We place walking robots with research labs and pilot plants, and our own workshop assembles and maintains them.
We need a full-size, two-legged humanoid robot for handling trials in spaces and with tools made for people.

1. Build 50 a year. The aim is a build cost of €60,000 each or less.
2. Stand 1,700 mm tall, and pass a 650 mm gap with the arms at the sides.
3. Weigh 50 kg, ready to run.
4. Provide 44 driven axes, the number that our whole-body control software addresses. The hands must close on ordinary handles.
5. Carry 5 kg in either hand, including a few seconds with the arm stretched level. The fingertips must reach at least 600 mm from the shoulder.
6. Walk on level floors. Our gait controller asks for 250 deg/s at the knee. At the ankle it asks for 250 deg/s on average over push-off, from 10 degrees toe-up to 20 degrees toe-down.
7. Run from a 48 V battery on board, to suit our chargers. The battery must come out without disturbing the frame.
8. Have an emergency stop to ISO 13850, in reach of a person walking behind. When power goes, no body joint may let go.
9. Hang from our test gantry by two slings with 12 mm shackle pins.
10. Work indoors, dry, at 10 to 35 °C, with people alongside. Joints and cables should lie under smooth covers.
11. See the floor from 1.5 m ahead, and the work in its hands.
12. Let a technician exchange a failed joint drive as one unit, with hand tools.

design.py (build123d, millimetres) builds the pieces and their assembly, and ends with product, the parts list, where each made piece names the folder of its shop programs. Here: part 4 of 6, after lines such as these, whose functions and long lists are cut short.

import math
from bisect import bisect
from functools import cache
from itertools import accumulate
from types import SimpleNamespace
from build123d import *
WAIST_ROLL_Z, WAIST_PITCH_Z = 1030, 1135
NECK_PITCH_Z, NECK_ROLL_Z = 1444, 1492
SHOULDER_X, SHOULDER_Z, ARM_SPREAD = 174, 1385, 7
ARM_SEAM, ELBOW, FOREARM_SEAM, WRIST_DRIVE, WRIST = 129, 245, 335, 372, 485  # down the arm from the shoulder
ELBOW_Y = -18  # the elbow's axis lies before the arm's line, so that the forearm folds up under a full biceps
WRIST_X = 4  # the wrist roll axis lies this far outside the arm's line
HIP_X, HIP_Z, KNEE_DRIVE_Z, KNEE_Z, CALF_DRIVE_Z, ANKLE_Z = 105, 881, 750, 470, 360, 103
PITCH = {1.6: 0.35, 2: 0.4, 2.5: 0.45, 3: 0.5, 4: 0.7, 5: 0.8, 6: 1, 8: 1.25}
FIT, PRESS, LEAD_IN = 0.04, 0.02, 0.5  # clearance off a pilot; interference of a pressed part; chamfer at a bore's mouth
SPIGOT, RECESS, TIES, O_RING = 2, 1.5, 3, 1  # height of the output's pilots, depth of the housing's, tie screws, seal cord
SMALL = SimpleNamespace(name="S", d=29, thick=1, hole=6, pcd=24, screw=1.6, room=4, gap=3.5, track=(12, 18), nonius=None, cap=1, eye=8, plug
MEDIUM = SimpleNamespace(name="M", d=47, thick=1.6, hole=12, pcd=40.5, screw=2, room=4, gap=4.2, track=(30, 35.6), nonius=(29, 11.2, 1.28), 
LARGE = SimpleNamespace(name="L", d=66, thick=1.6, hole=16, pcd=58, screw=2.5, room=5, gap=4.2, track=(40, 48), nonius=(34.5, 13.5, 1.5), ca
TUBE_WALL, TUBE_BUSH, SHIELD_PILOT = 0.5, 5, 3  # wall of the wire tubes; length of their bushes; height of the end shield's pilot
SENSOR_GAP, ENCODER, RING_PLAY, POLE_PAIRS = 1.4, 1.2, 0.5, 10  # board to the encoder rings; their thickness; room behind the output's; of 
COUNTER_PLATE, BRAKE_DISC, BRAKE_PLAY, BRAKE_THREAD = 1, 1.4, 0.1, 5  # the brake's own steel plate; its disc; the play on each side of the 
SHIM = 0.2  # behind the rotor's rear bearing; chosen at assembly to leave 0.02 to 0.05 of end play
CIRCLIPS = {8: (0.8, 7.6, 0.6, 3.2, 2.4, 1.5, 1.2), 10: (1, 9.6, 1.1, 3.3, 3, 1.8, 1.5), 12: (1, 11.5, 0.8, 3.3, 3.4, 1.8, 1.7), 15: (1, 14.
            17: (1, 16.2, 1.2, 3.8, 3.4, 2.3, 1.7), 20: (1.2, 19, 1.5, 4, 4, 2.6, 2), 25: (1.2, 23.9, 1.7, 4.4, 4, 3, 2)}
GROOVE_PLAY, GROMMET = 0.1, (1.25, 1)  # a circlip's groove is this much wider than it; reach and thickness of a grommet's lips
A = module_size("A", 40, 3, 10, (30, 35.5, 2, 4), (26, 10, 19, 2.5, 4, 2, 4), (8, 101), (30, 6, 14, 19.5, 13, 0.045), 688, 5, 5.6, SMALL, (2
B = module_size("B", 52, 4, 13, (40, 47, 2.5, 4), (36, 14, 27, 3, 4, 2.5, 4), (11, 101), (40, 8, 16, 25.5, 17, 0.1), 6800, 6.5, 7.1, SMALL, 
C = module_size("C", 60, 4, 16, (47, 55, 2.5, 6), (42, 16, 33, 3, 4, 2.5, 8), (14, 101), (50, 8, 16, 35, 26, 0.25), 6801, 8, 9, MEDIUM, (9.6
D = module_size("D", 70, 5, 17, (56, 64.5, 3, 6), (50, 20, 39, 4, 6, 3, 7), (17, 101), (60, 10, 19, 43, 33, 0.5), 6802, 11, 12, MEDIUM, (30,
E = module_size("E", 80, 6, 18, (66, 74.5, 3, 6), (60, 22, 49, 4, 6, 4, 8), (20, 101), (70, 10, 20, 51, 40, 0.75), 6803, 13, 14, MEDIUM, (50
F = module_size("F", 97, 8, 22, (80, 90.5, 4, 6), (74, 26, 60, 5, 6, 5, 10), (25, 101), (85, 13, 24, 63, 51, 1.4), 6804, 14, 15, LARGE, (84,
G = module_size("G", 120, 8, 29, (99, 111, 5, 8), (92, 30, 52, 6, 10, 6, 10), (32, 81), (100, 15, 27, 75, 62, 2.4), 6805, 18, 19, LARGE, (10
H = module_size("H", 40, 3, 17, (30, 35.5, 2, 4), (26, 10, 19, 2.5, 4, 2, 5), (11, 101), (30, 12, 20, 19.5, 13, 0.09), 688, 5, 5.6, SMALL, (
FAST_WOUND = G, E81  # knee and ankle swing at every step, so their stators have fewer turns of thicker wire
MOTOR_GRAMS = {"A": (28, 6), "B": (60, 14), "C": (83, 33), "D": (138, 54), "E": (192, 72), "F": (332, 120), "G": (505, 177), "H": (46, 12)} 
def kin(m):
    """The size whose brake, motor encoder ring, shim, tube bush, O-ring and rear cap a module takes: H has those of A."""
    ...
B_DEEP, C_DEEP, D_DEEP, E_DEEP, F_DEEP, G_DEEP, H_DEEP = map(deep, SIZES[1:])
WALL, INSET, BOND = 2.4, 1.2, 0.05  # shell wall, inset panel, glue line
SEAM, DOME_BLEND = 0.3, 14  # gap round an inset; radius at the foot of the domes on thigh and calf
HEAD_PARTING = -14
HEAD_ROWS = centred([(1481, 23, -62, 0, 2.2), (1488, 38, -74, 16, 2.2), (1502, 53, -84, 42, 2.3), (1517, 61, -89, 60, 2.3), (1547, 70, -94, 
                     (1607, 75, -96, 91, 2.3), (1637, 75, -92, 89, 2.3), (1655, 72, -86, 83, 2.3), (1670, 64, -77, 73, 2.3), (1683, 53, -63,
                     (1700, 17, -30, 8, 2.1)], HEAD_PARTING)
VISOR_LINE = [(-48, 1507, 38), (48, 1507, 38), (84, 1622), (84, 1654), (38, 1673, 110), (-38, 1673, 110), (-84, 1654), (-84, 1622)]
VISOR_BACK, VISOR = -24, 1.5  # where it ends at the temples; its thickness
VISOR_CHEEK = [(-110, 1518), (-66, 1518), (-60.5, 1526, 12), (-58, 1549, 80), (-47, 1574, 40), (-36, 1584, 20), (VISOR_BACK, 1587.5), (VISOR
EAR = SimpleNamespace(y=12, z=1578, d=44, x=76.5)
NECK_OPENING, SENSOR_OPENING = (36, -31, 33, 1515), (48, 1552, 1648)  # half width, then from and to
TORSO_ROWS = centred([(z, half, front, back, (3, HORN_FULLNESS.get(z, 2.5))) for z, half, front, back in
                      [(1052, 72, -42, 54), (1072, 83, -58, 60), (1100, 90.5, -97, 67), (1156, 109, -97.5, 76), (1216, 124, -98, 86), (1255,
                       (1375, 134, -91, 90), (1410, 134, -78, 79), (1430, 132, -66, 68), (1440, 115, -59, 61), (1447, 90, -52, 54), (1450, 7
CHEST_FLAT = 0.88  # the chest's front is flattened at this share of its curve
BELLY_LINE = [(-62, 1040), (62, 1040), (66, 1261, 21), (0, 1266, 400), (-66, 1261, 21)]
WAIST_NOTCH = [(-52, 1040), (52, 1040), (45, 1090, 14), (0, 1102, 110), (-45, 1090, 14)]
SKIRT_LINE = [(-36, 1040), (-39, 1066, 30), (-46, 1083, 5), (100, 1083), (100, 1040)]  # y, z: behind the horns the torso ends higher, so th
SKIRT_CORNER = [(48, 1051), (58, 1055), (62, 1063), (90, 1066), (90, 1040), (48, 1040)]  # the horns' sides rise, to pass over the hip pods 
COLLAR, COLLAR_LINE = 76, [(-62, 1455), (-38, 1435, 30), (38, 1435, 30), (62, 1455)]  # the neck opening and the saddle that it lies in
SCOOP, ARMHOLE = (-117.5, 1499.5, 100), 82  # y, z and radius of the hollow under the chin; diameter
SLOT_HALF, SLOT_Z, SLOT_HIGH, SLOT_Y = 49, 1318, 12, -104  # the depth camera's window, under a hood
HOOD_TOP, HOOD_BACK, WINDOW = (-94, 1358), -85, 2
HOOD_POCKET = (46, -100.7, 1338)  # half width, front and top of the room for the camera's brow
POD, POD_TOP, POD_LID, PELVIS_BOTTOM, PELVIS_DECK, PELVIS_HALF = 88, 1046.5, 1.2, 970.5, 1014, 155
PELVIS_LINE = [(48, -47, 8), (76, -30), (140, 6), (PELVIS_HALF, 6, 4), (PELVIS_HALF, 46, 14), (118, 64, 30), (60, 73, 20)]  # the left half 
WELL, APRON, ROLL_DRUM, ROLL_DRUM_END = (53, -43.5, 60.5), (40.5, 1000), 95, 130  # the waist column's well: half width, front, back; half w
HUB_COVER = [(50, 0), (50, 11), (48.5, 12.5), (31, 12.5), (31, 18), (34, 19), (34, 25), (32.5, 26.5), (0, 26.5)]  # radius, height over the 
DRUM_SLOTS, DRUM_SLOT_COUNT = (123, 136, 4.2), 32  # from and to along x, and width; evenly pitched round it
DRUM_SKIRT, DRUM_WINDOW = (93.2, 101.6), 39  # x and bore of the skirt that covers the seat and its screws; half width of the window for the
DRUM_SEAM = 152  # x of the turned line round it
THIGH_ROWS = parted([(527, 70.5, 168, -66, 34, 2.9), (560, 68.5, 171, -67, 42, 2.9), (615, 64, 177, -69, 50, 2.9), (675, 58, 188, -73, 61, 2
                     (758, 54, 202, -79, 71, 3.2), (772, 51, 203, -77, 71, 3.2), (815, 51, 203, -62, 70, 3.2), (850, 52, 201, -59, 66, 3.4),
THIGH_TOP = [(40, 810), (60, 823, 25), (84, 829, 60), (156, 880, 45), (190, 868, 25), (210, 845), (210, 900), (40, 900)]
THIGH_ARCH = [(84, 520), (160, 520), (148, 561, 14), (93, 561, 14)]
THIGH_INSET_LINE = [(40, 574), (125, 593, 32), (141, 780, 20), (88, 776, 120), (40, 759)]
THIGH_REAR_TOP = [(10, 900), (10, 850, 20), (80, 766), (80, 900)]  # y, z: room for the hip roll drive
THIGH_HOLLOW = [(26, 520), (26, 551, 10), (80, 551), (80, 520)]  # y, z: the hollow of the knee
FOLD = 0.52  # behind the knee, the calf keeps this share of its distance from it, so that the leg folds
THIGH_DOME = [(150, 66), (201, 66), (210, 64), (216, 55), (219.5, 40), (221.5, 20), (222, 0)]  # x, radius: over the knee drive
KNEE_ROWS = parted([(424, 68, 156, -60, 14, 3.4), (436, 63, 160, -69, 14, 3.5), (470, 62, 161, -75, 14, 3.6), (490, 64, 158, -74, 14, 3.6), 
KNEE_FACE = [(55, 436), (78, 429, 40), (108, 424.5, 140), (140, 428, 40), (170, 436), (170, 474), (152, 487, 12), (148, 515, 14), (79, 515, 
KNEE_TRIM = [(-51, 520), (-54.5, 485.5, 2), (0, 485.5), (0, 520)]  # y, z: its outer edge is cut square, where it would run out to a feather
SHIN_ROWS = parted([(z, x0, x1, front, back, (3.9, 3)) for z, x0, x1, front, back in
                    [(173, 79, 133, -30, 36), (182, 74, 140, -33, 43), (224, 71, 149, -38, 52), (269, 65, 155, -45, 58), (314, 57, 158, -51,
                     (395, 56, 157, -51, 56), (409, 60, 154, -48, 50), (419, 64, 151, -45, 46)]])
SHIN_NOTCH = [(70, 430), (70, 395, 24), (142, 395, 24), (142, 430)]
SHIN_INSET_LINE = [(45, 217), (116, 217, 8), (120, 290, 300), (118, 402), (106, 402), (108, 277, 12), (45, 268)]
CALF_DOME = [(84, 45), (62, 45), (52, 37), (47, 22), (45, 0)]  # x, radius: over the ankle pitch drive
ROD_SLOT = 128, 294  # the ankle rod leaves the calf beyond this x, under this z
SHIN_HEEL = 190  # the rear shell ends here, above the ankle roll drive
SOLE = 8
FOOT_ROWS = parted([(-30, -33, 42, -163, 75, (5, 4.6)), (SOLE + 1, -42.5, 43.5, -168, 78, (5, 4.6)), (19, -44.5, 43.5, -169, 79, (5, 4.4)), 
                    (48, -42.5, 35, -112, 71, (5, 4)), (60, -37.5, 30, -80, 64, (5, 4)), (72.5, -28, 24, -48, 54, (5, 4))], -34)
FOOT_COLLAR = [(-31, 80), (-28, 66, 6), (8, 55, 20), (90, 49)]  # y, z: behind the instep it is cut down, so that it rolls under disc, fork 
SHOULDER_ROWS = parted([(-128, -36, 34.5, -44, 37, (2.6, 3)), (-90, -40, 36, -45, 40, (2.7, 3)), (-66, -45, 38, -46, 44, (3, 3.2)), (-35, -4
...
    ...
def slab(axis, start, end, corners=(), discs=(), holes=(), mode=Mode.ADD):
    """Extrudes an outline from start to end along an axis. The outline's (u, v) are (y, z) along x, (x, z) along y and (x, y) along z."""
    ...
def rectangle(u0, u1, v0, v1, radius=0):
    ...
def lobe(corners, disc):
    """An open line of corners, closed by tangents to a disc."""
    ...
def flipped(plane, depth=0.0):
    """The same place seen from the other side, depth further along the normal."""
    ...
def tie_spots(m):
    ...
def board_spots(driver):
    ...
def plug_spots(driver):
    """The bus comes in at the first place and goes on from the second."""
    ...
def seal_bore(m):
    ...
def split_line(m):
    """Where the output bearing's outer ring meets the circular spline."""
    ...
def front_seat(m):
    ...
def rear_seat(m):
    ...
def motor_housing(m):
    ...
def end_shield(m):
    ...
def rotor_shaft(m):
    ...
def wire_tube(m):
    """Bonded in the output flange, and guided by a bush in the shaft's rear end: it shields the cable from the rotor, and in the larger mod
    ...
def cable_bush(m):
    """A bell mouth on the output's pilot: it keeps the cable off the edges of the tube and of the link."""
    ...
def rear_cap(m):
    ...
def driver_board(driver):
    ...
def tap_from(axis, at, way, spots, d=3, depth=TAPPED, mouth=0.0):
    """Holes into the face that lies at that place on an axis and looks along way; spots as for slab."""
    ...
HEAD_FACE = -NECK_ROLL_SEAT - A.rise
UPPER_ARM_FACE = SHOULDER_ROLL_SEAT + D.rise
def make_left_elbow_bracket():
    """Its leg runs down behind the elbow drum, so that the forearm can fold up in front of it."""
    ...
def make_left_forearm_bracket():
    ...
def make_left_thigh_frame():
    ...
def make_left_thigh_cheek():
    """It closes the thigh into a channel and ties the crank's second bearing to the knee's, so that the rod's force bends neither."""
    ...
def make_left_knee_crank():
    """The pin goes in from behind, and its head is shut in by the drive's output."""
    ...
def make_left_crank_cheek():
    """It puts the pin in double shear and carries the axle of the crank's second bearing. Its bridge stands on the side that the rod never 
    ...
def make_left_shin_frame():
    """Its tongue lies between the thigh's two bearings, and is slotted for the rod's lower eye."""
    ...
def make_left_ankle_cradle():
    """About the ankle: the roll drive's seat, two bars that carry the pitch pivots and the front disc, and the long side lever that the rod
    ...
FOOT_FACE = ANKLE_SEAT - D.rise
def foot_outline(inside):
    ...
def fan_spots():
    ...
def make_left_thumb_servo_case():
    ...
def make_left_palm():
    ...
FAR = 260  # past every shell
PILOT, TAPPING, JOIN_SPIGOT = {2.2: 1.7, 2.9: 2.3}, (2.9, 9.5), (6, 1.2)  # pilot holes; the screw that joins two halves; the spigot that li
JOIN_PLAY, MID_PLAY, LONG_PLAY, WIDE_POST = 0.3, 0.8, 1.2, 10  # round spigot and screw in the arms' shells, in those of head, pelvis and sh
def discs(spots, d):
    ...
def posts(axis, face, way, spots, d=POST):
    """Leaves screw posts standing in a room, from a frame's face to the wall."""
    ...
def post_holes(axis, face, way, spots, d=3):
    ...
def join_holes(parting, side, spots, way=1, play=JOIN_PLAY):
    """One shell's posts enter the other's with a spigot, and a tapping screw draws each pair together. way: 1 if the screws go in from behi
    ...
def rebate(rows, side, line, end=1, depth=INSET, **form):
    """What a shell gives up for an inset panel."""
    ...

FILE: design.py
def inset(rows, side, line, end=-SEAM, depth=INSET, **form):
    with BuildPart() as panel:
        add(body(rows, 0, side, **form))
        extrude(offset(outline(Plane.XZ.offset(-end), line), -SEAM, mode=Mode.PRIVATE), FAR, dir=-Y, mode=KEEP)
        add(body(rows, depth, side, **form), mode=CUT)
    return panel.part


def dome(line, z, depth, side):
    """Half of a bulge about an axis along x, or of the room that lies depth inside it."""
    way = math.copysign(1, line[-1][0] - line[0][0])
    points = [(x - way * depth * (k > 1) * (1 - (r / line[0][1]) ** 3), max(r - depth * (r / line[0][1]), 0)) for k, (x, r) in enumerate(line)]
    with BuildPart() as bulge:
        with BuildSketch(Plane.XZ.shift_origin((0, 0, z))):
            with BuildLine():
                Polyline(points[-1], (points[0][0], 0), points[0], points[1])
                Spline(*points[1:], tangents=((way, 0), (0, -1)), tangent_scalars=(1, 1))
            make_face()
        revolve(axis=Axis((0, 0, z), X))
        slab("x", -FAR, FAR, rectangle(-side * 0.2 * depth, side * FAR, z - FAR, z + FAR), mode=KEEP)
    return bulge.part


def bulging(rows, line, z, side):
    """Half of a limb's skin, with its dome blended in."""
    skin, bulge = body(rows, 0, side), dome(line, z, 0, side)
    with BuildPart() as half:
        add([skin, bulge])
        fillet([edge for edge in new_edges(skin, bulge, combined=half.part) if abs(edge.center().Y) > 1], DOME_BLEND)
    return half.part


SHUT = {"closed": (True, True)}
CAPPED = {"closed": (False, True)}
TORSO_FORM = {"closed": (False, True), "flat": CHEST_FLAT}


def neck_opening():
    half, front, back, top = NECK_OPENING
    slab("z", NECK_PITCH_Z, top, rectangle(-half, half, front, back, 8), mode=CUT)


def make_face_shell():
    half, low, high = SENSOR_OPENING
    with BuildPart() as shell:
        add(body(HEAD_ROWS, 0, -1))
        with BuildPart(mode=CUT):
            add(body(HEAD_ROWS, WALL + 0.6, -1, **SHUT))
            posts("y", HEAD_PARTING + 1, -1, HEAD_JOINS, WIDE_POST)
        with BuildPart(mode=CUT):
            slab("y", -FAR, VISOR_BACK, VISOR_LINE)
            slab("x", -FAR, FAR, VISOR_CHEEK)
            add(body(HEAD_ROWS, VISOR + BOND, -1, **SHUT), mode=CUT)
        slab("y", -FAR, VISOR_BACK, rectangle(-half, half, low, high, 12), mode=CUT)
        neck_opening()
        join_holes(HEAD_PARTING, -1, HEAD_JOINS, play=MID_PLAY)
    return shell.part


def make_visor():
    return inset(HEAD_ROWS, -1, VISOR_LINE, VISOR_BACK - SEAM, VISOR, **SHUT)


def make_skull_shell():
    with BuildPart() as shell:
        add(body(HEAD_ROWS, 0, 1))
        for side in (1, -1):
            with BuildPart():
                slab("x", side * (EAR.x - 12), side * EAR.x, discs=[(EAR.y, EAR.z, EAR.d)])
                fillet(edges().sort_by(Axis.X)[-1 if side > 0 else 0], 2.5)
        with BuildPart(mode=CUT):
            add(body(HEAD_ROWS, WALL, 1, **SHUT))
            posts("y", HEAD_PARTING - 1, 1, HEAD_JOINS, WIDE_POST)
            posts("y", HEAD_PARTING - 1, 1, HEAD_SCREWS)
        slab("y", HEAD_FACE, HEAD_PARTING, discs=discs(HEAD_SCREWS, POST))
        post_holes("y", HEAD_FACE, 1, HEAD_SCREWS)
        neck_opening()
        join_holes(HEAD_PARTING, 1, HEAD_JOINS, play=MID_PLAY)
    return shell.part


def collar(depth):
    """The saddle round the neck, or what lies depth under it."""
    slab("y", -FAR, FAR, [(x + math.copysign(0.4 * depth, x), z - depth, *r) for x, z, *r in COLLAR_LINE], mode=CUT)


def scoop(depth):
    with Locations((0, *SCOOP[:2])):
        Sphere(SCOOP[2] + depth, rotation=(0, 0, -90), mode=CUT)


def torso_openings():
    slab("z", SHOULDER_Z + 30, NECK_ROLL_Z, discs=[(0, 0, COLLAR)], mode=CUT)
    for side in (1, -1):
        slab("x", side * (SHOULDER_FACE - 20), side * FAR, discs=[(0, SHOULDER_Z, ARMHOLE)], mode=CUT)
        slab("y", -FAR, FAR, [(side * x, z) for x, z in SKIRT_CORNER], mode=CUT)
    slab("y", -FAR, FAR, WAIST_NOTCH, mode=CUT)
    slab("x", -FAR, FAR, SKIRT_LINE, mode=CUT)


def make_chest_shell():
    low, high, (half, brow, top) = SLOT_Z - SLOT_HIGH / 2, SLOT_Z + SLOT_HIGH / 2, HOOD_POCKET
    with BuildPart() as shell:
        add(body(TORSO_ROWS, 0, -1, **TORSO_FORM))
        slab("x", -SLOT_HALF - 1, SLOT_HALF + 1, [(HOOD_BACK, HOOD_TOP[1]), HOOD_TOP, (SLOT_Y, high + 14, 20), (SLOT_Y, low - 1.5), (HOOD_BACK, low - 1.5)])
        collar(0)
        scoop(0)
        with BuildPart(mode=CUT):
            add(body(TORSO_ROWS, WALL, -1, **TORSO_FORM))
            collar(WALL)
            scoop(WALL)
            posts("y", NECK_MOUNT_FRONT, -1, CHEST_SCREWS)
            posts("y", 1, -1, TORSO_JOINS, WIDE_POST)
        add(rebate(TORSO_ROWS, -1, BELLY_LINE, **TORSO_FORM), mode=CUT)
        torso_openings()
        slab("y", SLOT_Y, SLOT_Y + WINDOW + BOND, rectangle(-SLOT_HALF, SLOT_HALF, low, high), mode=CUT)
        slab("y", SLOT_Y, brow, rectangle(4 - SLOT_HALF, SLOT_HALF - 4, low + 1, high - 1), mode=CUT)
        slab("y", brow, HOOD_BACK, rectangle(-half, half, low + 1, top), mode=CUT)
        post_holes("y", NECK_MOUNT_FRONT, -1, CHEST_SCREWS)
        join_holes(0, -1, TORSO_JOINS, play=LONG_PLAY)
    return shell.part


def make_chest_window():
    with BuildPart() as window:
        slab("z", 0, WINDOW, rectangle(SEAM - SLOT_HALF, SLOT_HALF - SEAM, SEAM - SLOT_HIGH / 2, SLOT_HIGH / 2 - SEAM))
    return window.part


def make_belly_panel():
    with BuildPart() as panel:
        add(inset(TORSO_ROWS, -1, BELLY_LINE, **TORSO_FORM))
        for notch in (WAIST_NOTCH, SKIRT_CORNER, [(-x, z) for x, z in SKIRT_CORNER]):
            slab("y", -FAR, 0, notch, mode=CUT)
        slab("x", -FAR, FAR, SKIRT_LINE, mode=CUT)
    return panel.part


def make_back_shell():
    (inside, outside), ports = STOP_PANEL, PORTS.values()
    with BuildPart() as shell:
        add(body(TORSO_ROWS, 0, 1, **TORSO_FORM))
        slab("y", inside - 16, outside, discs=[(0, STOP_Z, 48)])
        slab("y", inside - 4, outside, discs=discs(ports, 32))
        collar(0)
        with BuildPart(mode=CUT):
            add(body(TORSO_ROWS, WALL, 1, **TORSO_FORM))
            collar(WALL)
            posts("y", TORSO_HALF_DEPTH, 1, BACK_SCREWS)
            posts("y", -1, 1, TORSO_JOINS, WIDE_POST)
            slab("y", inside, FAR, discs=[(0, STOP_Z, 48), *discs(ports, 32)], mode=CUT)
            for x, z in FAN_SPOTS:  # the fans' ducts
                slab("y", FAN_Y, FAR, rectangle(x - FAN / 2, x + FAN / 2, z - FAN / 2, z + FAN / 2, 4), holes=[(x, z, FAN - 3)], mode=CUT)
        torso_openings()
        for x, z in FAN_SPOTS:
            tap_from("y", FAN_Y, -1, [(x + u, z + v) for u, v in fan_spots()], PILOT[2.9], 7.5)
            for rise, half in ((-12, 11), (-6, 16), (0, 17), (6, 16), (12, 11)):
                slab("y", FAN_Y, FAR, rectangle(x - half, x + half, z + rise - 2, z + rise + 2, 1.9), mode=CUT)
        for side in (1, -1):  # the lifting eyes stand out through these slots
            slab("y", TORSO_HALF_DEPTH, FAR, rectangle(side * (TORSO_IN - 0.6), side * (TORSO_IN + TORSO_PLATE + 0.6), LIFTING_EYE[1] - 40, LIFTING_EYE[1] + LIFTING_EYE[2] / 2 + 1, 1), mode=CUT)
        slab("y", outside, FAR, discs=[(0, STOP_Z, 48)], mode=CUT)
        slab("y", inside - 20, inside, discs=[(0, STOP_Z, 36), *discs(ports, 26)], mode=CUT)
        slab("y", inside, outside, discs=[(0, STOP_Z, 22.3), *discs(ports, PORT + 0.2)], mode=CUT)  # 22 and 16 mm panel holes, IEC 60947-5-1
        post_holes("y", TORSO_HALF_DEPTH, 1, BACK_SCREWS)
        join_holes(0, 1, TORSO_JOINS, play=LONG_PLAY)
    return shell.part


def pelvis_form(depth):
    """The pelvis cover's outside, or the room that lies depth inside it."""
    plan = outline(Plane.XY.offset(PELVIS_BOTTOM - depth), [*PELVIS_LINE, *[(-x, *rest) for x, *rest in PELVIS_LINE[::-1]]])
    with BuildPart() as form:
        extrude(offset(plan, -depth, mode=Mode.PRIVATE) if depth else plan, PELVIS_DECK - PELVIS_BOTTOM)
        slab("z", PELVIS_BOTTOM - depth, POD_TOP - min(depth, POD_LID), discs=[(x, y, d - 2 * depth) for x in (-HIP_X, HIP_X) for y, d in ((0, POD), POD_DUCT)])
        slab("y", WELL[2] - depth, ROLL_DRUM_END - depth, discs=[(0, WAIST_ROLL_Z, ROLL_DRUM - 2 * depth)])
        if not depth:
            fillet(form.faces().filter_by(Plane.XY).group_by(Axis.Z)[-1].edges(), 1.5)
            fillet(form.faces().sort_by(Axis.Y)[-1].edges(), 4)
    return form.part

def pelvis_cover(side):
    (half, front, back), seat = WELL, PELVIS_BACK + MOUNT_THICK
    with BuildPart() as shell:
        add(pelvis_form(0))
        slab("z", PELVIS_BOTTOM, WAIST_PITCH_Z, rectangle(-FAR, FAR, 0, side * FAR), mode=KEEP)
        with BuildPart(mode=CUT):
            add(pelvis_form(WALL))
            posts("y", -side, side, PELVIS_JOINS, WIDE_POST)
            posts("y", seat, 1, PELVIS_SCREWS)
        slab("z", PELVIS_DECK - 5, WAIST_PITCH_Z, [(APRON[0], front), (half, front + 16), (half, back), (-half, back), (-half, front + 16), (-APRON[0], front)], mode=CUT)
        slab("y", -FAR, 0, rectangle(-APRON[0], APRON[0], APRON[1], WAIST_PITCH_Z), mode=CUT)
        post_holes("y", seat, 1, PELVIS_SCREWS)
        join_holes(0, side, PELVIS_JOINS, play=MID_PLAY)
    return shell.part


def make_pelvis_front():
    return pelvis_cover(-1)


def make_pelvis_rear():
    return pelvis_cover(1)


def drum_profile():
    """In the hip pitch drive's coordinates. It is bonded on the motor's housing with a glue that conducts heat, and its skirt runs on to the thigh."""
    r, bore, end, top, skirt = DRUM / 2, F.d / 2 + BOND, HIP_X - DRUM_END, HIP_X - DRUM_SKIRT[0], DRUM_SKIRT[1] / 2
    return [(bore + LEAD_IN, -0.3), (skirt, -0.3), (skirt, top - 0.3), (skirt + 0.3, top), (r - 0.3, top), (r, top - 0.3), (r, HIP_X - DRUM_SEAM), (r - 0.3, HIP_X - DRUM_SEAM - 0.3),
            (r - 0.3, end + 1), (r - 1.3, end), (bore, end), (bore, -0.3 - LEAD_IN)]


DRUM_SIDES = 8  # the slots are cut four at a time from this many sides, not each along its radius
DRUM_OFFSETS = [DRUM / 2 * math.sin(2 * math.pi * (k - 1.5) / DRUM_SLOT_COUNT) for k in range(DRUM_SLOT_COUNT // DRUM_SIDES)]


def make_hip_drum():
    start, end, width = DRUM_SLOTS
    with BuildPart() as drum:
        revolve(half_section(drum_profile()), Axis.Z)
        for side in range(DRUM_SIDES):
            for u in DRUM_OFFSETS:
                extrude(outline(Plane.YZ.rotated((0, 0, 360 * side / DRUM_SIDES)), rectangle(u - width / 2, u + width / 2, HIP_X - end, HIP_X - start, width / 2 - 0.05)), DRUM, mode=CUT)
        slab("z", -0.3, HIP_X - DRUM_SKIRT[0], rectangle(-DRUM, 0, -DRUM_WINDOW, DRUM_WINDOW), mode=CUT)
    return drum.part


def make_hip_hub():
    """Over the thigh frame's screws; the thigh's cable leaves it downward, on -x."""
    (r, _), (_, step), *_, (waist, _) = HUB_COVER[:4]
    top = HUB_COVER[-1][1]
    with BuildPart() as hub:
        revolve(half_section([(0, 0), *HUB_COVER]), Axis.Z)
        with BuildPart(mode=CUT):
            revolve(half_section([(0, 0), (r - WALL, 0), (r - WALL, step - 1), (waist - WALL, step - 1), (waist - WALL, top - WALL), (0, top - WALL)]), Axis.Z)
            posts("z", 0, 1, HUB_SCREWS)
        slab("z", 0, 10.5, rectangle(-r - 1, -waist, -4, 4), mode=CUT)
        post_holes("z", 0, 1, HUB_SCREWS)
    return hub.part


def fold(depth=0.0):
    """Clears the top of the calf, which would meet the thigh."""
    back = -1.2 - depth * math.hypot(1, FOLD)
    slab("x", 0, FAR, [(back, KNEE_Z), (back + FOLD * 150, KNEE_Z - 150), (FAR, KNEE_Z)], mode=CUT)


def thigh_shell(side):
    with BuildPart() as shell:
        add(bulging(THIGH_ROWS, THIGH_DOME, KNEE_DRIVE_Z, side))
        with BuildPart(mode=CUT):
            add(body(THIGH_ROWS, WALL, side))
            add(dome(THIGH_DOME, KNEE_DRIVE_Z, WALL, side))
            posts("y", -side, side, THIGH_JOINS, WIDE_POST)
            for face, spots in THIGH_SCREWS.items() if side > 0 else ():
                posts("y", face, 1, spots, STOUT_POST)
        slab("y", -FAR, FAR, THIGH_TOP, mode=CUT)
        if side > 0:
            slab("x", 0, FAR, THIGH_REAR_TOP, mode=CUT)
            slab("x", 0, FAR, THIGH_HOLLOW, mode=CUT)
            for face, spots in THIGH_SCREWS.items():
                post_holes("y", face, 1, spots)
        else:
            slab("y", -FAR, 1, THIGH_ARCH, mode=CUT)
            add(rebate(THIGH_ROWS, -1, THIGH_INSET_LINE), mode=CUT)
        join_holes(0, side, THIGH_JOINS, play=LONG_PLAY)
    return shell.part


def make_left_thigh_front():
    return thigh_shell(-1)


def make_left_thigh_rear():
    return thigh_shell(1)


def make_left_thigh_inset():
    return inset(THIGH_ROWS, -1, THIGH_INSET_LINE)


def make_left_knee_cap():
    with BuildPart() as cap:
        add(body(KNEE_ROWS, 0, -1))
        with BuildPart(mode=CUT):
            add(body(KNEE_ROWS, WALL, -1))
            posts("y", KNEE_FRONT, -1, KNEE_SCREWS, STOUT_POST)
        slab("y", -FAR, 1, KNEE_FACE, mode=KEEP)
        slab("x", 0, FAR, [(-28, KNEE_Z - 60), (-28, KNEE_Z), (5, KNEE_Z), (5, KNEE_Z - 60)], [(0, KNEE_Z, 56)], mode=CUT)
        slab("x", KNEE_SCREWS[0][0] + STOUT_POST, FAR, KNEE_TRIM, mode=CUT)
        post_holes("y", KNEE_FRONT, -1, KNEE_SCREWS)
    return cap.part


def shin_shell(side):
    with BuildPart() as shell:
        add(bulging(SHIN_ROWS, CALF_DOME, CALF_DRIVE_Z, side))
        with BuildPart(mode=CUT):
            add(body(SHIN_ROWS, WALL, side))
            add(dome(CALF_DOME, CALF_DRIVE_Z, WALL, side))
            posts("y", -side, side, SHIN_JOINS, WIDE_POST)
            if side > 0:
                fold(WALL)
            else:
                posts("y", SHIN_FRONT, -1, SHIN_SCREWS)
        if side > 0:
            fold()
            slab("x", ROD_SLOT[0], FAR, rectangle(-10, FAR, 0, ROD_SLOT[1]), mode=CUT)
            slab("x", 0, FAR, [(-1, ANKLE_Z), (-1, SHIN_HEEL - 10), (14, SHIN_HEEL, 10), (FAR, SHIN_HEEL), (FAR, ANKLE_Z)], mode=CUT)
        else:
            slab("y", -FAR, 1, SHIN_NOTCH, mode=CUT)
            add(rebate(SHIN_ROWS, -1, SHIN_INSET_LINE), mode=CUT)
            post_holes("y", SHIN_FRONT, -1, SHIN_SCREWS)
        join_holes(0, side, SHIN_JOINS, play=MID_PLAY)
    return shell.part


def make_left_shin_front():
    return shin_shell(-1)


def make_left_shin_rear():
    return shin_shell(1)


def make_left_shin_inset():
    with BuildPart() as panel:
        add(inset(SHIN_ROWS, -1, SHIN_INSET_LINE))
        slab("y", -FAR, 1, SHIN_NOTCH, mode=CUT)
    return panel.part


def foot_collar(depth):
    line = [(y - depth * (k < 2), z - depth, *radius) for k, (y, z, *radius) in enumerate(FOOT_COLLAR)]
    slab("x", -FAR, FAR, [*line, (line[-1][0], ANKLE_Z), (line[0][0], ANKLE_Z)], mode=CUT)


def make_left_foot_cover():
    (half, front), floor = FOOT_BLOCK, SOLE + FOOT_PLATE
    with BuildPart() as cover:
        add(body(FOOT_ROWS))
        foot_collar(0)
        with BuildPart(mode=CUT):
            add(body(FOOT_ROWS, WALL, **CAPPED))
            foot_collar(WALL)
            posts("z", floor, 1, FOOT_COVER_SCREWS)
        slab("z", -FAR, SOLE + 1, rectangle(-FAR, FAR, -FAR, FAR), mode=CUT)
        slab("z", SOLE, floor, foot_outline(1.7), mode=CUT)
        slab("z", floor, ANKLE_Z, rectangle(-half - 0.4, half + 0.4, front - 0.4, FOOT_FACE + 0.4), mode=CUT)
        tap_from("z", floor, -1, FOOT_COVER_SCREWS, PILOT[TAPPING[0]], 8)
    return cover.part


SHOULDER_SLOT = -SHOULDER_ROLL_SEAT - D_DEEP.plate - 0.6, -SHOULDER_ROLL_SEAT + 1
SHOULDER_FRONT = [(-FAR, -FAR), (SHOULDER_PARTING, -FAR), (SHOULDER_PARTING, SHOULDER_STEP), (SHOULDER_SLOT[0], SHOULDER_STEP), (SHOULDER_SLOT[0], FAR), (-FAR, FAR)]


@cache
def shoulder_shell():
    with BuildPart() as shell:
        add(body(SHOULDER_ROWS))
        with BuildPart(mode=CUT):
            add(body(SHOULDER_ROWS, WALL, **CAPPED))
            posts("y", -FAR, 1, SHOULDER_JOINS)
            posts("y", -UPPER_ARM_FACE - D.pad, -1, SHOULDER_SCREWS)
    return shell.part


def make_left_shoulder_front():
    with BuildPart() as shell:
        add(shoulder_shell())
        slab("x", -FAR, FAR, SHOULDER_FRONT, mode=KEEP)
        add(rebate(SHOULDER_ROWS, 0, SHOULDER_INSET_LINE, SHOULDER_PARTING + 1, **CAPPED), mode=CUT)
        post_holes("y", -UPPER_ARM_FACE - D.pad, -1, SHOULDER_SCREWS)
        join_holes(SHOULDER_PARTING, -1, SHOULDER_JOINS)
    return shell.part


def make_left_shoulder_rear():
    with BuildPart() as shell:
        add(shoulder_shell())
        slab("x", -FAR, FAR, SHOULDER_FRONT, mode=CUT)
        slab("y", -FAR, SHOULDER_SLOT[1], [(-FAR, -FAR), (0, -FAR), (0, -16), (FAR, -16), (FAR, FAR), (-FAR, FAR)], mode=CUT)
        slab("y", SHOULDER_CABLE - 2.5, SHOULDER_CABLE + 2.5, [(0, 0), (-FAR, -0.35 * FAR), (-FAR, FAR), (1.2 * FAR, FAR)], mode=CUT)
        join_holes(SHOULDER_PARTING, 1, SHOULDER_JOINS)
    return shell.part


def make_left_shoulder_inset():
    with BuildPart() as panel:
        add(inset(SHOULDER_ROWS, -1, SHOULDER_INSET_LINE, SHOULDER_PARTING - SEAM, **CAPPED))
        slab("y", -FAR, 0, discs=discs(SHOULDER_SCREWS, POST_BORE + 2 * SEAM), mode=CUT)
    return panel.part


def crook(depth):
    (y0, z0), (y1, z1) = CROOK
    lift = depth * math.hypot(1, (z1 - z0) / (y1 - y0))
    slab("x", -FAR, FAR, [(2 * y0 - y1, 2 * z0 - z1 + lift), (2 * y1 - y0, 2 * z1 - z0 + lift), (2 * y1 - y0, 2 * z0 - z1)], mode=CUT)


def biceps_shell(side):
    with BuildPart() as shell:
        add(body(BICEPS_ROWS, 0, side))
        crook(0)
        with BuildPart(mode=CUT):
            add(body(BICEPS_ROWS, WALL, side))
            crook(WALL)
            posts("y", -side, side, BICEPS_JOINS)
            if side > 0:
                posts("y", BICEPS_LEG, 1, BICEPS_SCREWS)
        if side > 0:
            slab("z", -ELBOW, CROOK[1][1], rectangle(ELBOW_RIB - 0.5, ELBOW_SEAT + C_DEEP.plate - ELBOW_STEP[0] + 0.4, -1, BICEPS_LEG + 0.5), [(*BICEPS_CABLE, 8)], mode=CUT)
            post_holes("y", BICEPS_LEG, 1, BICEPS_SCREWS)
        else:
            add(rebate(BICEPS_ROWS, -1, BICEPS_INSET_LINE), mode=CUT)
        join_holes(0, side, BICEPS_JOINS)
    return shell.part


def make_left_biceps_front():
    return biceps_shell(-1)


def make_left_biceps_rear():
    return biceps_shell(1)


def make_left_biceps_inset():
    return inset(BICEPS_ROWS, -1, BICEPS_INSET_LINE)


def elbow_cheeks(depth):
    """What the forearm's top is rounded to: a cheek over each end of the drum, or the room that lies depth inside them."""
    front, rear = ((y, z - 1.1 * depth) for y, z in CHEEK_FEET)
    with BuildPart() as cheeks:
        for x, d, radius in ELBOW_CHEEKS:
            with BuildPart():
                slab("x", 0, x - math.copysign(depth, x), *lobe([front, (front[0], -WRIST), (rear[0], -WRIST), rear], (ELBOW_Y, -ELBOW, d - 2 * depth)))
                fillet(faces().sort_by(Axis.X)[-1 if x > 0 else 0].edges(), radius - depth)
    return cheeks.part


def forearm_shell(side):
    with BuildPart() as shell:
        add(body(FOREARM_ROWS, 0, side))
        add(elbow_cheeks(0), mode=KEEP)
        with BuildPart(mode=CUT):
            add(body(FOREARM_ROWS, WALL, side))
            add(elbow_cheeks(WALL), mode=KEEP)
            posts("y", FOREARM_PARTING - side, side, FOREARM_JOINS)
            posts("x", FOREARM_LEG[1], 1, FOREARM_SCREWS[side])
        slab("y", -FAR, FAR, rectangle(*ELBOW_SLOT, FOREARM_LIP if side < 0 else FOREARM_BACK, 0, 2), mode=CUT)
        post_holes("x", FOREARM_LEG[1], 1, FOREARM_SCREWS[side])
        join_holes(FOREARM_PARTING, side, FOREARM_JOINS, -1)
    return shell.part


def make_left_forearm_front():
    return forearm_shell(-1)


def make_left_forearm_rear():
    return forearm_shell(1)


def wrist_cover(rows, side, face, spots, **form):
    with BuildPart() as shell:
        add(body(rows, 0, side, at=SIDEWAYS))
        with BuildPart(mode=CUT):
            add(body(rows, WALL, side, at=SIDEWAYS, **form))
            posts("x", face, side, spots)
        slab("x", face, rows[0][-1], discs=discs(spots, POST))
        post_holes("x", face, side, spots)
    return shell.part


def make_cuff():
    low = CUFF_ROWS[0][0]
    with BuildPart() as cuff:
        add(wrist_cover(CUFF_ROWS, -1, CUFF_FACE, CUFF_SCREWS, closed=(True, False)))
        slab("x", -8, CUFF_FACE, rectangle(-FAR, FAR, low + WALL + 0.3, low + WALL + 4), mode=CUT)  # the wrist's cable leaves by this slit
    return cuff.part


def make_guard():
    with BuildPart() as guard:
        add(wrist_cover(GUARD_ROWS, 1, GUARD_FACE, GUARD_SCREWS, **SHUT))
        slab("y", -FAR, FAR, GUARD_TIP, mode=CUT)
        strip = rebate(GUARD_ROWS, 1, GUARD_STRIP_LINE, 0, at=SIDEWAYS, **SHUT)
        add([strip, strip.mirror(Plane.XZ)], mode=CUT)
    return guard.part


def make_left_guard_strip():
    return inset(GUARD_ROWS, 1, GUARD_STRIP_LINE, at=SIDEWAYS, **SHUT)


def make_hand_cover():
    with BuildPart() as cover:
        add(body(HAND_ROWS, 0, 1, at=SIDEWAYS))
        with BuildPart(mode=CUT):
            add(body(HAND_ROWS, WALL, 1, at=SIDEWAYS))
            slab("x", PALM_BACK, FAR, discs=discs(HAND_COVER_SCREWS, 7), mode=CUT)
            for side in (1, -1):
                slab("y", side * PALM_HALF, side * FAR, discs=discs(HAND_BAND_SCREW, 7), mode=CUT)
        slab("y", -FAR, FAR, HAND_SIDE_LINE, mode=CUT)
        slab("x", PALM_BACK, FAR, discs=discs(HAND_COVER_SCREWS, 2.5), mode=CUT)
        slab("x", PALM_BACK + POST_FLOOR, FAR, discs=discs(HAND_COVER_SCREWS, 4.8), mode=CUT)
        slab("y", -FAR, FAR, discs=discs(HAND_BAND_SCREW, 2.5), mode=CUT)
        for side in (1, -1):
            slab("y", side * HAND_BAND_SEAT, side * FAR, discs=discs(HAND_BAND_SCREW, 4.8), mode=CUT)
    return cover.part


# ---------------------------------------------------------------- mirrored pieces, and each size of the module's made parts
def make_right_thigh_frame():
    return mirror(make_left_thigh_frame(), Plane.YZ)


def make_right_knee_crank():
    return mirror(make_left_knee_crank(), Plane.XZ)


def make_right_thigh_cheek():
    return mirror(make_left_thigh_cheek(), Plane.YZ)


def make_right_crank_cheek():
    return mirror(make_left_crank_cheek(), Plane.XZ)


def make_right_shin_frame():
    return mirror(make_left_shin_frame(), Plane.YZ)


def make_right_ankle_cradle():
    return mirror(make_left_ankle_cradle(), Plane.YZ)


def make_right_shin_front():
    return mirror(make_left_shin_front(), Plane.YZ)


def make_right_shin_inset():
    return mirror(make_left_shin_inset(), Plane.YZ)


def make_right_shin_rear():
    return mirror(make_left_shin_rear(), Plane.YZ)


def make_right_foot_cover():
    return mirror(make_left_foot_cover(), Plane.YZ)


def make_right_knee_cap():
    return mirror(make_left_knee_cap(), Plane.YZ)


def make_right_thigh_front():
    return mirror(make_left_thigh_front(), Plane.YZ)


def make_right_thigh_inset():
    return mirror(make_left_thigh_inset(), Plane.YZ)


def make_right_thigh_rear():
    return mirror(make_left_thigh_rear(), Plane.YZ)


def make_right_guard_strip():
    return mirror(make_left_guard_strip(), Plane.YZ)


def make_right_elbow_bracket():
    return mirror(make_left_elbow_bracket(), Plane.YZ)


def make_right_forearm_bracket():
    return mirror(make_left_forearm_bracket(), Plane.YZ)


def make_right_palm():
    return mirror(make_left_palm(), Plane.YZ)


def make_right_thumb_servo_case():
    return mirror(make_left_thumb_servo_case(), Plane.YZ)


def make_right_biceps_front():
    return mirror(make_left_biceps_front(), Plane.YZ)


def make_right_biceps_inset():
    return mirror(make_left_biceps_inset(), Plane.YZ)


def make_right_biceps_rear():
    return mirror(make_left_biceps_rear(), Plane.YZ)


def make_right_forearm_front():
    return mirror(make_left_forearm_front(), Plane.YZ)


def make_right_forearm_rear():
    return mirror(make_left_forearm_rear(), Plane.YZ)


def make_right_shoulder_front():
    return mirror(make_left_shoulder_front(), Plane.YZ)


def make_right_shoulder_inset():
    return mirror(make_left_shoulder_inset(), Plane.YZ)


def make_right_shoulder_rear():
    return mirror(make_left_shoulder_rear(), Plane.YZ)


def make_cable_bush_a():
    return cable_bush(A)


def make_end_shield_a():
    return end_shield(A)


def make_motor_housing_a():
    return motor_housing(A)


def make_rear_cap_a():
    return rear_cap(A)


def make_rotor_shaft_a():
    return rotor_shaft(A)


def make_wire_tube_a():
    return wire_tube(A)


def make_cable_bush_b():
    return cable_bush(B)


def make_end_shield_b():
    return end_shield(B)


def make_motor_housing_b():
    return motor_housing(B)


def make_rear_cap_b():
    return rear_cap(B)


def make_rotor_shaft_b():
    return rotor_shaft(B)


def make_wire_tube_b():
    return wire_tube(B)


def make_cable_bush_c():
    return cable_bush(C)


def make_end_shield_c():
    return end_shield(C)


def make_motor_housing_c():
    return motor_housing(C)


def make_rear_cap_c():
    return rear_cap(C)


def make_rotor_shaft_c():
    return rotor_shaft(C)


def make_wire_tube_c():
    return wire_tube(C)


def make_cable_bush_d():
    return cable_bush(D)


def make_end_shield_d():
    return end_shield(D)


def make_motor_housing_d():
    return motor_housing(D)


def make_rear_cap_d():
    return rear_cap(D)


def make_rotor_shaft_d():
    return rotor_shaft(D)


def make_wire_tube_d():
    return wire_tube(D)


def make_cable_bush_e():
    return cable_bush(E)


def make_end_shield_e():
    return end_shield(E)


def make_motor_housing_e():
    return motor_housing(E)


def make_rear_cap_e():
    return rear_cap(E)


def make_rotor_shaft_e():
    return rotor_shaft(E)


def make_wire_tube_e():
    return wire_tube(E)


def make_cable_bush_f():
    return cable_bush(F)


def make_end_shield_f():
    return end_shield(F)


def make_motor_housing_f():
    return motor_housing(F)


def make_rear_cap_f():
    return rear_cap(F)


def make_rotor_shaft_f():
    return rotor_shaft(F)


def make_wire_tube_f():
    return wire_tube(F)


def make_end_shield_g():
    return end_shield(G)


def make_motor_housing_g():
    return motor_housing(G)


def make_rear_cap_g():
    return rear_cap(G)


def make_rotor_shaft_g():
    return rotor_shaft(G)


def make_wire_tube_g():
    return wire_tube(G)


def make_cable_bush_h():
    return cable_bush(H)

def make_end_shield_h():
    return end_shield(H)


def make_motor_housing_h():
    return motor_housing(H)


def make_rotor_shaft_h():
    return rotor_shaft(H)


def make_wire_tube_h():
    return wire_tube(H)


def make_driver_board_l():
    return driver_board(LARGE)


def make_driver_board_m():
    return driver_board(MEDIUM)


def make_driver_board_s():
    return driver_board(SMALL)


# ---------------------------------------------------------------- placing the copies
PLACES, BODIES, PIECES, MODULES = {}, {"pelvis": []}, {}, {}
JOINS, JOINTS, COUPLES, LOOPS, DRIVES, ORDER, CABLES = [], [], [], [], [], [], []
LENGTHS = 4, 5, 6, 8, 10, 12, 14, 16, 18, 20, 22, 25, 28, 30, 35, 40, 45, 50, 55, 60  # stock screws
THREADED = "waist pitch", "neck yaw", "neck pitch", "hip", "shoulder", "upper arm", "elbow", "twist", "wrist roll"  # a cable leaves these modules by the output


def listed(vector):
    return [round(v, 4) for v in vector]


def put(piece, plane, link):
    """Places a copy on a link and gives its name."""
    PLACES.setdefault(piece, []).append(plane.location)
    BODIES.setdefault(link, []).append(f"{piece}-{len(PLACES[piece])}")
    return BODIES[link][-1]


def copies(piece, shape):
    return [place * shape for place in PLACES[piece]]


def step(names, way, travel):
    return {"put": [names] if isinstance(names, str) else list(names), "from": listed(way), "travel": round(travel, 1)}


def detour(name, *moves):
    return {"put": [name], "path": [listed(move) for move in moves]}


def round_by(move, side, further=0):
    """The same step for pieces that must first be brought in from a side."""
    return {"put": move["put"], "path": [listed(Vector(move["from"]) * (move["travel"] + further)), listed(side * 200)]} if side else move


def aside(name, start):
    """Makes a group of all the steps from start on."""
    ORDER[start:] = [*(s for s in ORDER[start:] if "group" in s), {"group": name, "steps": [s for s in ORDER[start:] if "group" not in s]}]
    return f"@{name}"


def group(name, first, *steps):
    """Builds something aside, and gives the name by which it is put in."""
    ORDER.append({"group": name, "steps": [{"put": [first]}, *steps]})
    return f"@{name}"


def join(a, b, how):
    JOINS.append([a, b, how])


def hinge(name, on, moves, plane, span=None):
    JOINTS.append({"name": name, "type": "hinge", "on": on, "moves": moves, "at": listed(plane.origin), "axis": listed(plane.z_dir), **({"range": list(span)} if span else {})})


def screws(plane, spots, d, length, link, sunk=False):
    """Screws whose heads bear on plane, and the step that drives them. Each is set in medium-strength thread locker, since the robot shakes at every step."""
    piece = f"{'Countersunk' if sunk else 'Cap'} screw M{d:g}x{length}"
    PIECES[piece] = {"bought": f"{'ISO10642' if sunk else 'ISO4762'} M{d:g}x{length}"}
    return step([put(piece, plane.shift_origin(plane.from_local_coords(spot)), link) for spot in spots], plane.z_dir, length + 1)


def tapping_screws(plane, spots, d, length, link):
    piece = f"Tapping screw {d}x{length}"
    PIECES[piece] = {"bought": f"TAPPING {d}x{length}"}
    return step([put(piece, plane.shift_origin(plane.from_local_coords(spot)), link) for spot in spots], plane.z_dir, length + 1)


def dowel(d, length, plane, into, link):
    piece = f"Dowel {d}x{length}"
    PIECES[piece] = {"bought": f"ISO2338 {d}x{length}"}
    return drive_in(piece, length, plane, into, link)


def knurled_pin(d, length, plane, into, link):
    piece = f"Knurled pin {d}x{length}"
    PIECES[piece] = {"bought": f"hardened hinge pin {d} x {length}, knurled at one end", "material": "stainless steel 420", "finish": "stainless steel"}
    return drive_in(piece, length, plane, into, link)


def spring_pin(d, length, plane, into, link):
    """It grips a printed hole whatever that hole's scatter."""
    piece = f"Spring pin {d}x{length}"
    PIECES[piece] = {"bought": f"slotted spring pin ISO 8752 {d} x {length}, heavy duty", "material": "spring steel", "finish": "blackened steel", "grams": round(0.0037 * d * d * length, 2), "flexible": True}
    return drive_in(piece, length, plane, into, link)


def drive_in(piece, length, plane, into, link):
    """A pin that is centred on plane and pressed into a piece."""
    pin = put(piece, plane.offset(-length / 2), link)
    join(pin, into, "press")
    return step(pin, plane.z_dir, length + 8)


def bush(bore, length, plane, into, link, flanged=False):
    """length: that of its seat, which begins at plane."""
    length += BUSH_FLANGE[1] * flanged
    piece = f"{'Flanged bush' if flanged else 'Bush'} {bore}x{bore + 2}x{length}"
    name = f"{'flanged' if flanged else 'wrapped'} composite bush {bore} x {bore + 2} x {length}" + f", flange {BUSH_FLANGE[0]} x {BUSH_FLANGE[1]}" * flanged
    PIECES[piece] = {"bought": name, "material": "steel-backed PTFE", "finish": "bronze"}
    sleeve = put(piece, plane, link)
    join(sleeve, into, "press")
    return step(sleeve, plane.z_dir, length + 2)


def thrust_washer(size, plane, link):
    piece = "Thrust washer {}x{}x{}".format(*size)
    PIECES[piece] = {"bought": "self-lubricating polymer thrust washer {} x {} x {}".format(*size), "material": "PA6 with solid lubricant", "finish": "#3a3a3c plastic"}
    return put(piece, plane, link)


def circlip(d, plane, shaft, link):
    piece, (thick, groove, *_) = f"Circlip {d}", CIRCLIPS[d]
    PIECES[piece] = {"bought": f"shaft circlip DIN 471 {d} x {thick:g}, groove {groove:g} x {thick + GROOVE_PLAY:g}", "material": "spring steel", "finish": "blackened steel",
                     "grams": round(0.05 * d * thick, 2), "flexible": True}
    clip = put(piece, plane, link)
    join(clip, shaft, "snap")
    return clip


def grommet(hole, wall, used, plane, spot, cap, link):
    piece = f"{'Cable' if used else 'Blanking'} grommet {hole}x{wall}"
    PIECES[piece] = {"bought": f"rubber grommet for a {hole} mm hole, {wall} mm panel, " + (f"with a skin that seals on a {BUS} mm cable" if used else "closed"), "material": "rubber EPDM", "finish": "black rubber",
                     "grams": round(0.003 * hole * hole, 2), "flexible": True}
    seal = put(piece, plane.shift_origin(plane.from_local_coords(spot)), link)
    join(seal, cap, "snap")
    return seal


def longest(most):
    return max(length for length in LENGTHS if length <= most)


def bearing(number, plane, fixed, turning):
    """Outer ring on one link, inner ring on the other."""
    for ring in ("outer", "inner"):
        PIECES[f"Bearing {number} {ring} ring"] = {"bought": f"BEARING {number}"}
    return put(f"Bearing {number} outer ring", plane, fixed), put(f"Bearing {number} inner ring", plane, turning)


def module(name, m, seat, link, output, moves, axis, span, come=None, reach=None, works=None, rating=None, drum=None, sealed=None):
    """Builds a joint module aside, bolts it to its seat on link and gives its output face. output: the way that the output's x points; axis: the joint turns about it;
    come: the side from which it is brought in, if not from behind; reach: the same for its screws; works: the joint that it drives through a rod, with that rating; drum: a casing that is bonded round it;
    sealed: for a cap that lies outside the shells, which of its three holes a cable passes."""
    n, kit, up, rotor, driver = m.name, m.kit, seat.z_dir, f"{name} rotor", m.driver
    out, k, back = frame(seat.origin, up, output), kin(m).name, seat.offset(m.bed - kin(m).bed)
    housing, stator, shield = (put(piece, seat, link) for piece in (f"Motor housing {n}", f"Stator {kit}", f"End shield {n}"))
    cap = put(f"Rear cap {k}", back, link)
    shaft, magnets, cam = (put(piece, seat, rotor) for piece in (f"Rotor shaft {n}", f"Rotor {kit}", f"Wave generator {kit}"))
    race, spline = (put(f"{piece} {kit}", seat, link) for piece in ("Output bearing", "Circular spline"))
    flange, cup, tube = (put(piece, out, moves) for piece in (f"Output flange {kit}", f"Flexspline {kit}", f"Wire tube {n}"))
    front, rear = bearing(m.bearing, seat.offset(front_seat(m) - m.width), link, rotor), bearing(m.bearing, seat.offset(rear_seat(m)), link, rotor)
    seal = put(f"O-ring {k}", seat.offset(RECESS - m.gear + 0.3), link)
    brake, disc, fast = put(f"Brake body {k}", back, link), put(f"Brake disc {k}", back, rotor), put(f"Motor encoder ring {k}", back, rotor)
    slow = [put(f"Output encoder ring {n}", out.offset(m.rings), moves)] if driver.nonius else []
    shim, guide = put(f"Bearing shim {k}", seat.offset(rear_seat(m) - SHIM), link), put(f"Tube bush {k}", seat.offset(m.shaft_end), rotor)
    clip, board = circlip(m.shaft, seat.offset(m.cam + GROOVE_PLAY / 2), shaft, rotor), put(f"Driver board {driver.name}", flipped(seat, m.board), link)
    casing = [put(drum, seat, link)] if drum else []
    for a, b in ((stator, housing), (magnets, shaft), (brake, shield), (front[0], housing), (rear[0], shield), (guide, shaft), (fast, shaft), (tube, flange), *((ring, tube) for ring in slow), *((sleeve, housing) for sleeve in casing)):
        join(a, b, "glue")
    for _, inner in (front, rear):
        join(inner, shaft, "press")
    if sealed:
        holes = zip([*plug_spots(driver), (0, 0)], (driver.plug, driver.plug, driver.eye), sealed)
        cap = group(f"{name} cap", cap, step([grommet(d, driver.cap, used, flipped(seat, m.end), spot, cap, link) for spot, d, used in holes], -up, 6))
    far, clamped, tied = m.rise - m.end + 5, m.board - driver.thick, m.shield - m.web
    ORDER.append({"group": f"{name} spindle", "steps": [{"put": [shaft]}, step(magnets, up, far), step(front, up, far), step(guide, -up, 10)]})
    ORDER.append({"group": f"{name} shield", "steps": [{"put": [shield]}, step(shim, up, 20), step(rear, up, 20), step([brake, disc], up, 25)]})
    ORDER.append({"group": f"{name} reducer", "steps": [{"put": [race, spline, flange, cup]}, step(seal, -up, 10), step(tube, up, far)]})
    ORDER.append({"group": f"{name} module", "steps": [
        {"put": [housing]}, step(stator, -up, far), step(f"@{name} spindle", -up, far), step(f"@{name} shield", -up, far), step(cam, up, 20), step(clip, up, 10), step(f"@{name} reducer", up, far),
        step(fast, -up, 12), *(step(ring, -up, 10) for ring in slow), step(board, -up, 10),
        screws(flipped(seat, clamped), board_spots(driver), driver.screw, longest(m.bed + BRAKE_THREAD - 0.6 - clamped), link), step(cap, -up, 25),
        *(step(sleeve, -up, far) for sleeve in casing), screws(flipped(seat, tied), tie_spots(m), m.seat_screw, longest(split_line(m) - tied - 0.5), link)]})
    ORDER.append(detour(f"@{name} module", -up * (m.rise + 3.5), come * (m.d + 20)) if come else step(f"@{name} module", -up, m.rise + 10))
    ORDER.append(round_by(screws(seat.offset(m.plate), circle_of(m.seat_pcd, m.seat_count), m.seat_screw, longest(m.plate - split_line(m) - 0.5), link, m.sunk), reach, m.rise))
    if any(word in name for word in THREADED):
        mouth = put(f"Cable bush {n}", out.offset(m.rise), moves)
        made(f"Cable bush {n}", "PA12", "black plastic")
        join(mouth, flange, "glue")
        ORDER.append(round_by(step(mouth, up, 5), reach))
    hinge(name, link, moves, frame(seat.origin, axis, seat.x_dir), span)
    hinge(rotor, link, rotor, frame(seat.origin, axis, seat.x_dir))
    COUPLES.append({"follows": rotor, "drive": name, "ratio": -m.ratio, "between": [cam, cup], "unit": True})
    rated, peak, speed = rating or (m.rated, m.peak, m.speed)
    DRIVES.append({"joint": works or name, "by": [stator, magnets], "rated": rated, "peak": peak, "speed": speed, "brake": True})
    MODULES[name] = m, seat, link, bool(sealed)
    return out.offset(m.rise)


def pad_screws(m, face, link, thick=None):
    thick = thick or m.pad
    return screws(face.offset(thick), circle_of(m.out_pcd, m.out_count), m.out_screw, longest(thick + m.rise - 1), link, sunk=True)


def made(piece, material, finish, folder=None):
    PIECES[piece] = {"folder": folder or piece.lower().replace(" ", "_"), "material": material, "finish": finish}


def bought(piece, name, material, finish, grams, threads=()):
    PIECES[piece] = {"bought": name, "material": material, "finish": finish, "grams": round(grams, 1 if grams > 1 else 2), **({"threads": list(threads)} if threads else {})}


def tapped(spots, d, z0, z1):
    return [{"male": False, "d": d, "pitch": PITCH[d], "from": listed((u, v, z0)), "to": listed((u, v, z1))} for u, v in spots]


def tapped_from(axis, at, way, spots, d, depth):
    ends = lambda u, v, a: listed({"x": (a, u, v), "y": (u, a, v)}[axis])
    return [{"male": False, "d": d, "pitch": PITCH[d], "from": ends(u, v, at), "to": ends(u, v, at - way * depth)} for u, v in spots]


def both(*pieces):
    return [f"{side} {piece}" for piece in pieces for side in ("Left", "Right")]


WHITE, GREY, DARK, SMOKED = "#eeeff2 paint", "#525256 paint", "#2a2a2d paint", "#0e0e11 plastic"
AL6061, AL7075, STAINLESS = "aluminium 6061-T6", "aluminium 7075-T6", "stainless steel 303"
BLACK, GRAPHITE = "#1c1c1f anodised aluminium", "#4a4a4e anodised aluminium"


def list_module_pieces(m):
    n, kit, driver = m.name, m.kit, m.driver
    unit = f"strain wave reducer, flat hollow unit {m.frame}, {m.ratio} to 1, {m.rated} N m, with crossed roller bearing and lip seal"
    motor = f"frameless torque motor {m.stator} x {m.stack}, bore {m.rotor}, {m.torque} N m, 48 V" + f", wound for {round(m.speed * m.ratio / 6, -2):g} rpm" * (m in FAST_WOUND)
    brake = f"spring-applied brake {m.hold} N m, 48 V {driver.brake_watts} W, with counter plate and floating disc, bore {m.collar} with two flats, {m.brake} x {m.brake_length}"
    poles = f"{POLE_PAIRS} pole pairs" if driver.nonius else "magnetised across its diameter"
    cam = min(0.11 * m.grams, 0.006 * ((m.teeth - 1.2) ** 2 - m.shaft ** 2) * (m.cam - m.mouth))  # its share of the unit's grams; the smallest is solid steel
    bought(f"Output bearing {kit}", unit, "bearing steel", "blackened steel", 0.35 * m.grams - cam, tapped(circle_of(m.seat_pcd, m.seat_count), m.seat_screw, 0, split_line(m)))
    bought(f"Output flange {kit}", unit, "bearing steel", "blackened steel", 0.34 * m.grams, tapped(circle_of(m.out_pcd, m.out_count), m.out_screw, m.rise, 0))
    bought(f"Circular spline {kit}", unit, "ductile iron in aluminium", "blackened steel", 0.26 * m.grams, tapped(tie_spots(m), m.seat_screw, -m.gear, split_line(m)))
    bought(f"Flexspline {kit}", unit, "alloy steel", "steel", 0.05 * m.grams)
    bought(f"Wave generator {kit}", unit, "bearing steel", "steel", cam)
    bought(f"Stator {kit}", motor, "laminated silicon steel, potted copper", "copper", MOTOR_GRAMS[n][0])
    bought(f"Rotor {kit}", motor, "steel ring with neodymium magnets", "nickel", MOTOR_GRAMS[n][1])
    for piece in (f"Motor housing {n}", f"End shield {n}", f"Rear cap {kin(m).name}"):
        made(piece, AL6061, BLACK)
    made(f"Rotor shaft {n}", AL7075, "aluminium")
    made(f"Wire tube {n}", "stainless steel 304", "stainless steel")
    made(f"Driver board {driver.name}", "FR4", "green")
    if kin(m) is not m:
        return
    bought(f"Brake body {n}", brake, "steel, copper", "zinc steel", 0.92 * m.brake_grams, tapped(board_spots(driver), driver.screw, m.bed, m.bed + BRAKE_THREAD))
    bought(f"Brake disc {n}", brake, "steel with friction lining", "blackened steel", 0.08 * m.brake_grams)
    bought(f"Motor encoder ring {n}", f"magnetic encoder ring {driver.track[1]}, {poles}, on a steel carrier of bore {m.shaft}", "bonded neodymium on steel", "blackened steel", 0.0055 * driver.track[1] ** 2)
    if driver.nonius:
        bought(f"Output encoder ring {n}", f"nonius magnetic encoder ring {driver.nonius[0]}, 32 and 31 pole pairs of {driver.nonius[2]} mm poles, absolute 17 bit, on a steel hub of bore {m.tube}",
               "bonded ferrite on steel", "black plastic", 0.13 * driver.nonius[0])
    bought(f"Bearing shim {n}", f"ball bearing shim {m.race - 3} x {m.race - 0.2:g} x {SHIM}, from a set of 0.1 to 0.4", "spring steel", "steel", 0.0065 * m.race)
    bought(f"Tube bush {n}", f"thin-wall sleeve bearing {m.tube} x {m.bore} x {TUBE_BUSH} of bearing-grade PEEK", "PEEK", "black plastic", 0.011 * m.tube - 0.025)
    PIECES[f"O-ring {n}"] = {"bought": f"ORING {seal_bore(m)}x{O_RING}"}


ORIGIN = Plane.XY
ARM = frame((SHOULDER_X, 0, SHOULDER_Z), Z.rotate(Axis.Y, -ARM_SPREAD), X.rotate(Axis.Y, -ARM_SPREAD))
HAND = Plane(ARM.from_local_coords((WRIST_X, 0, -WRIST)))
THUMB_PLANE = frame(HAND.from_local_coords(THUMB_AXIS), Z, (-X).rotate(Axis.Z, THUMB_SPLAY))
ANKLE, FOOT = Plane((HIP_X, 0, ANKLE_Z)), Plane((HIP_X, 0, 0))


def within(outer, inner):
    return Plane(outer.location * inner.location)


def facing(axis, at, way):
    """The plane at that place on an axis that looks along way, and what turns spots as for slab into spots on it."""
    normal, u = {"x": (X, Y), "y": (Y, X), "z": (Z, X)}[axis]
    turn = way * (-1 if axis == "y" else 1)
    return frame(normal * at, normal * way, u), lambda spots: [(a, b * turn) for a, b in spots]
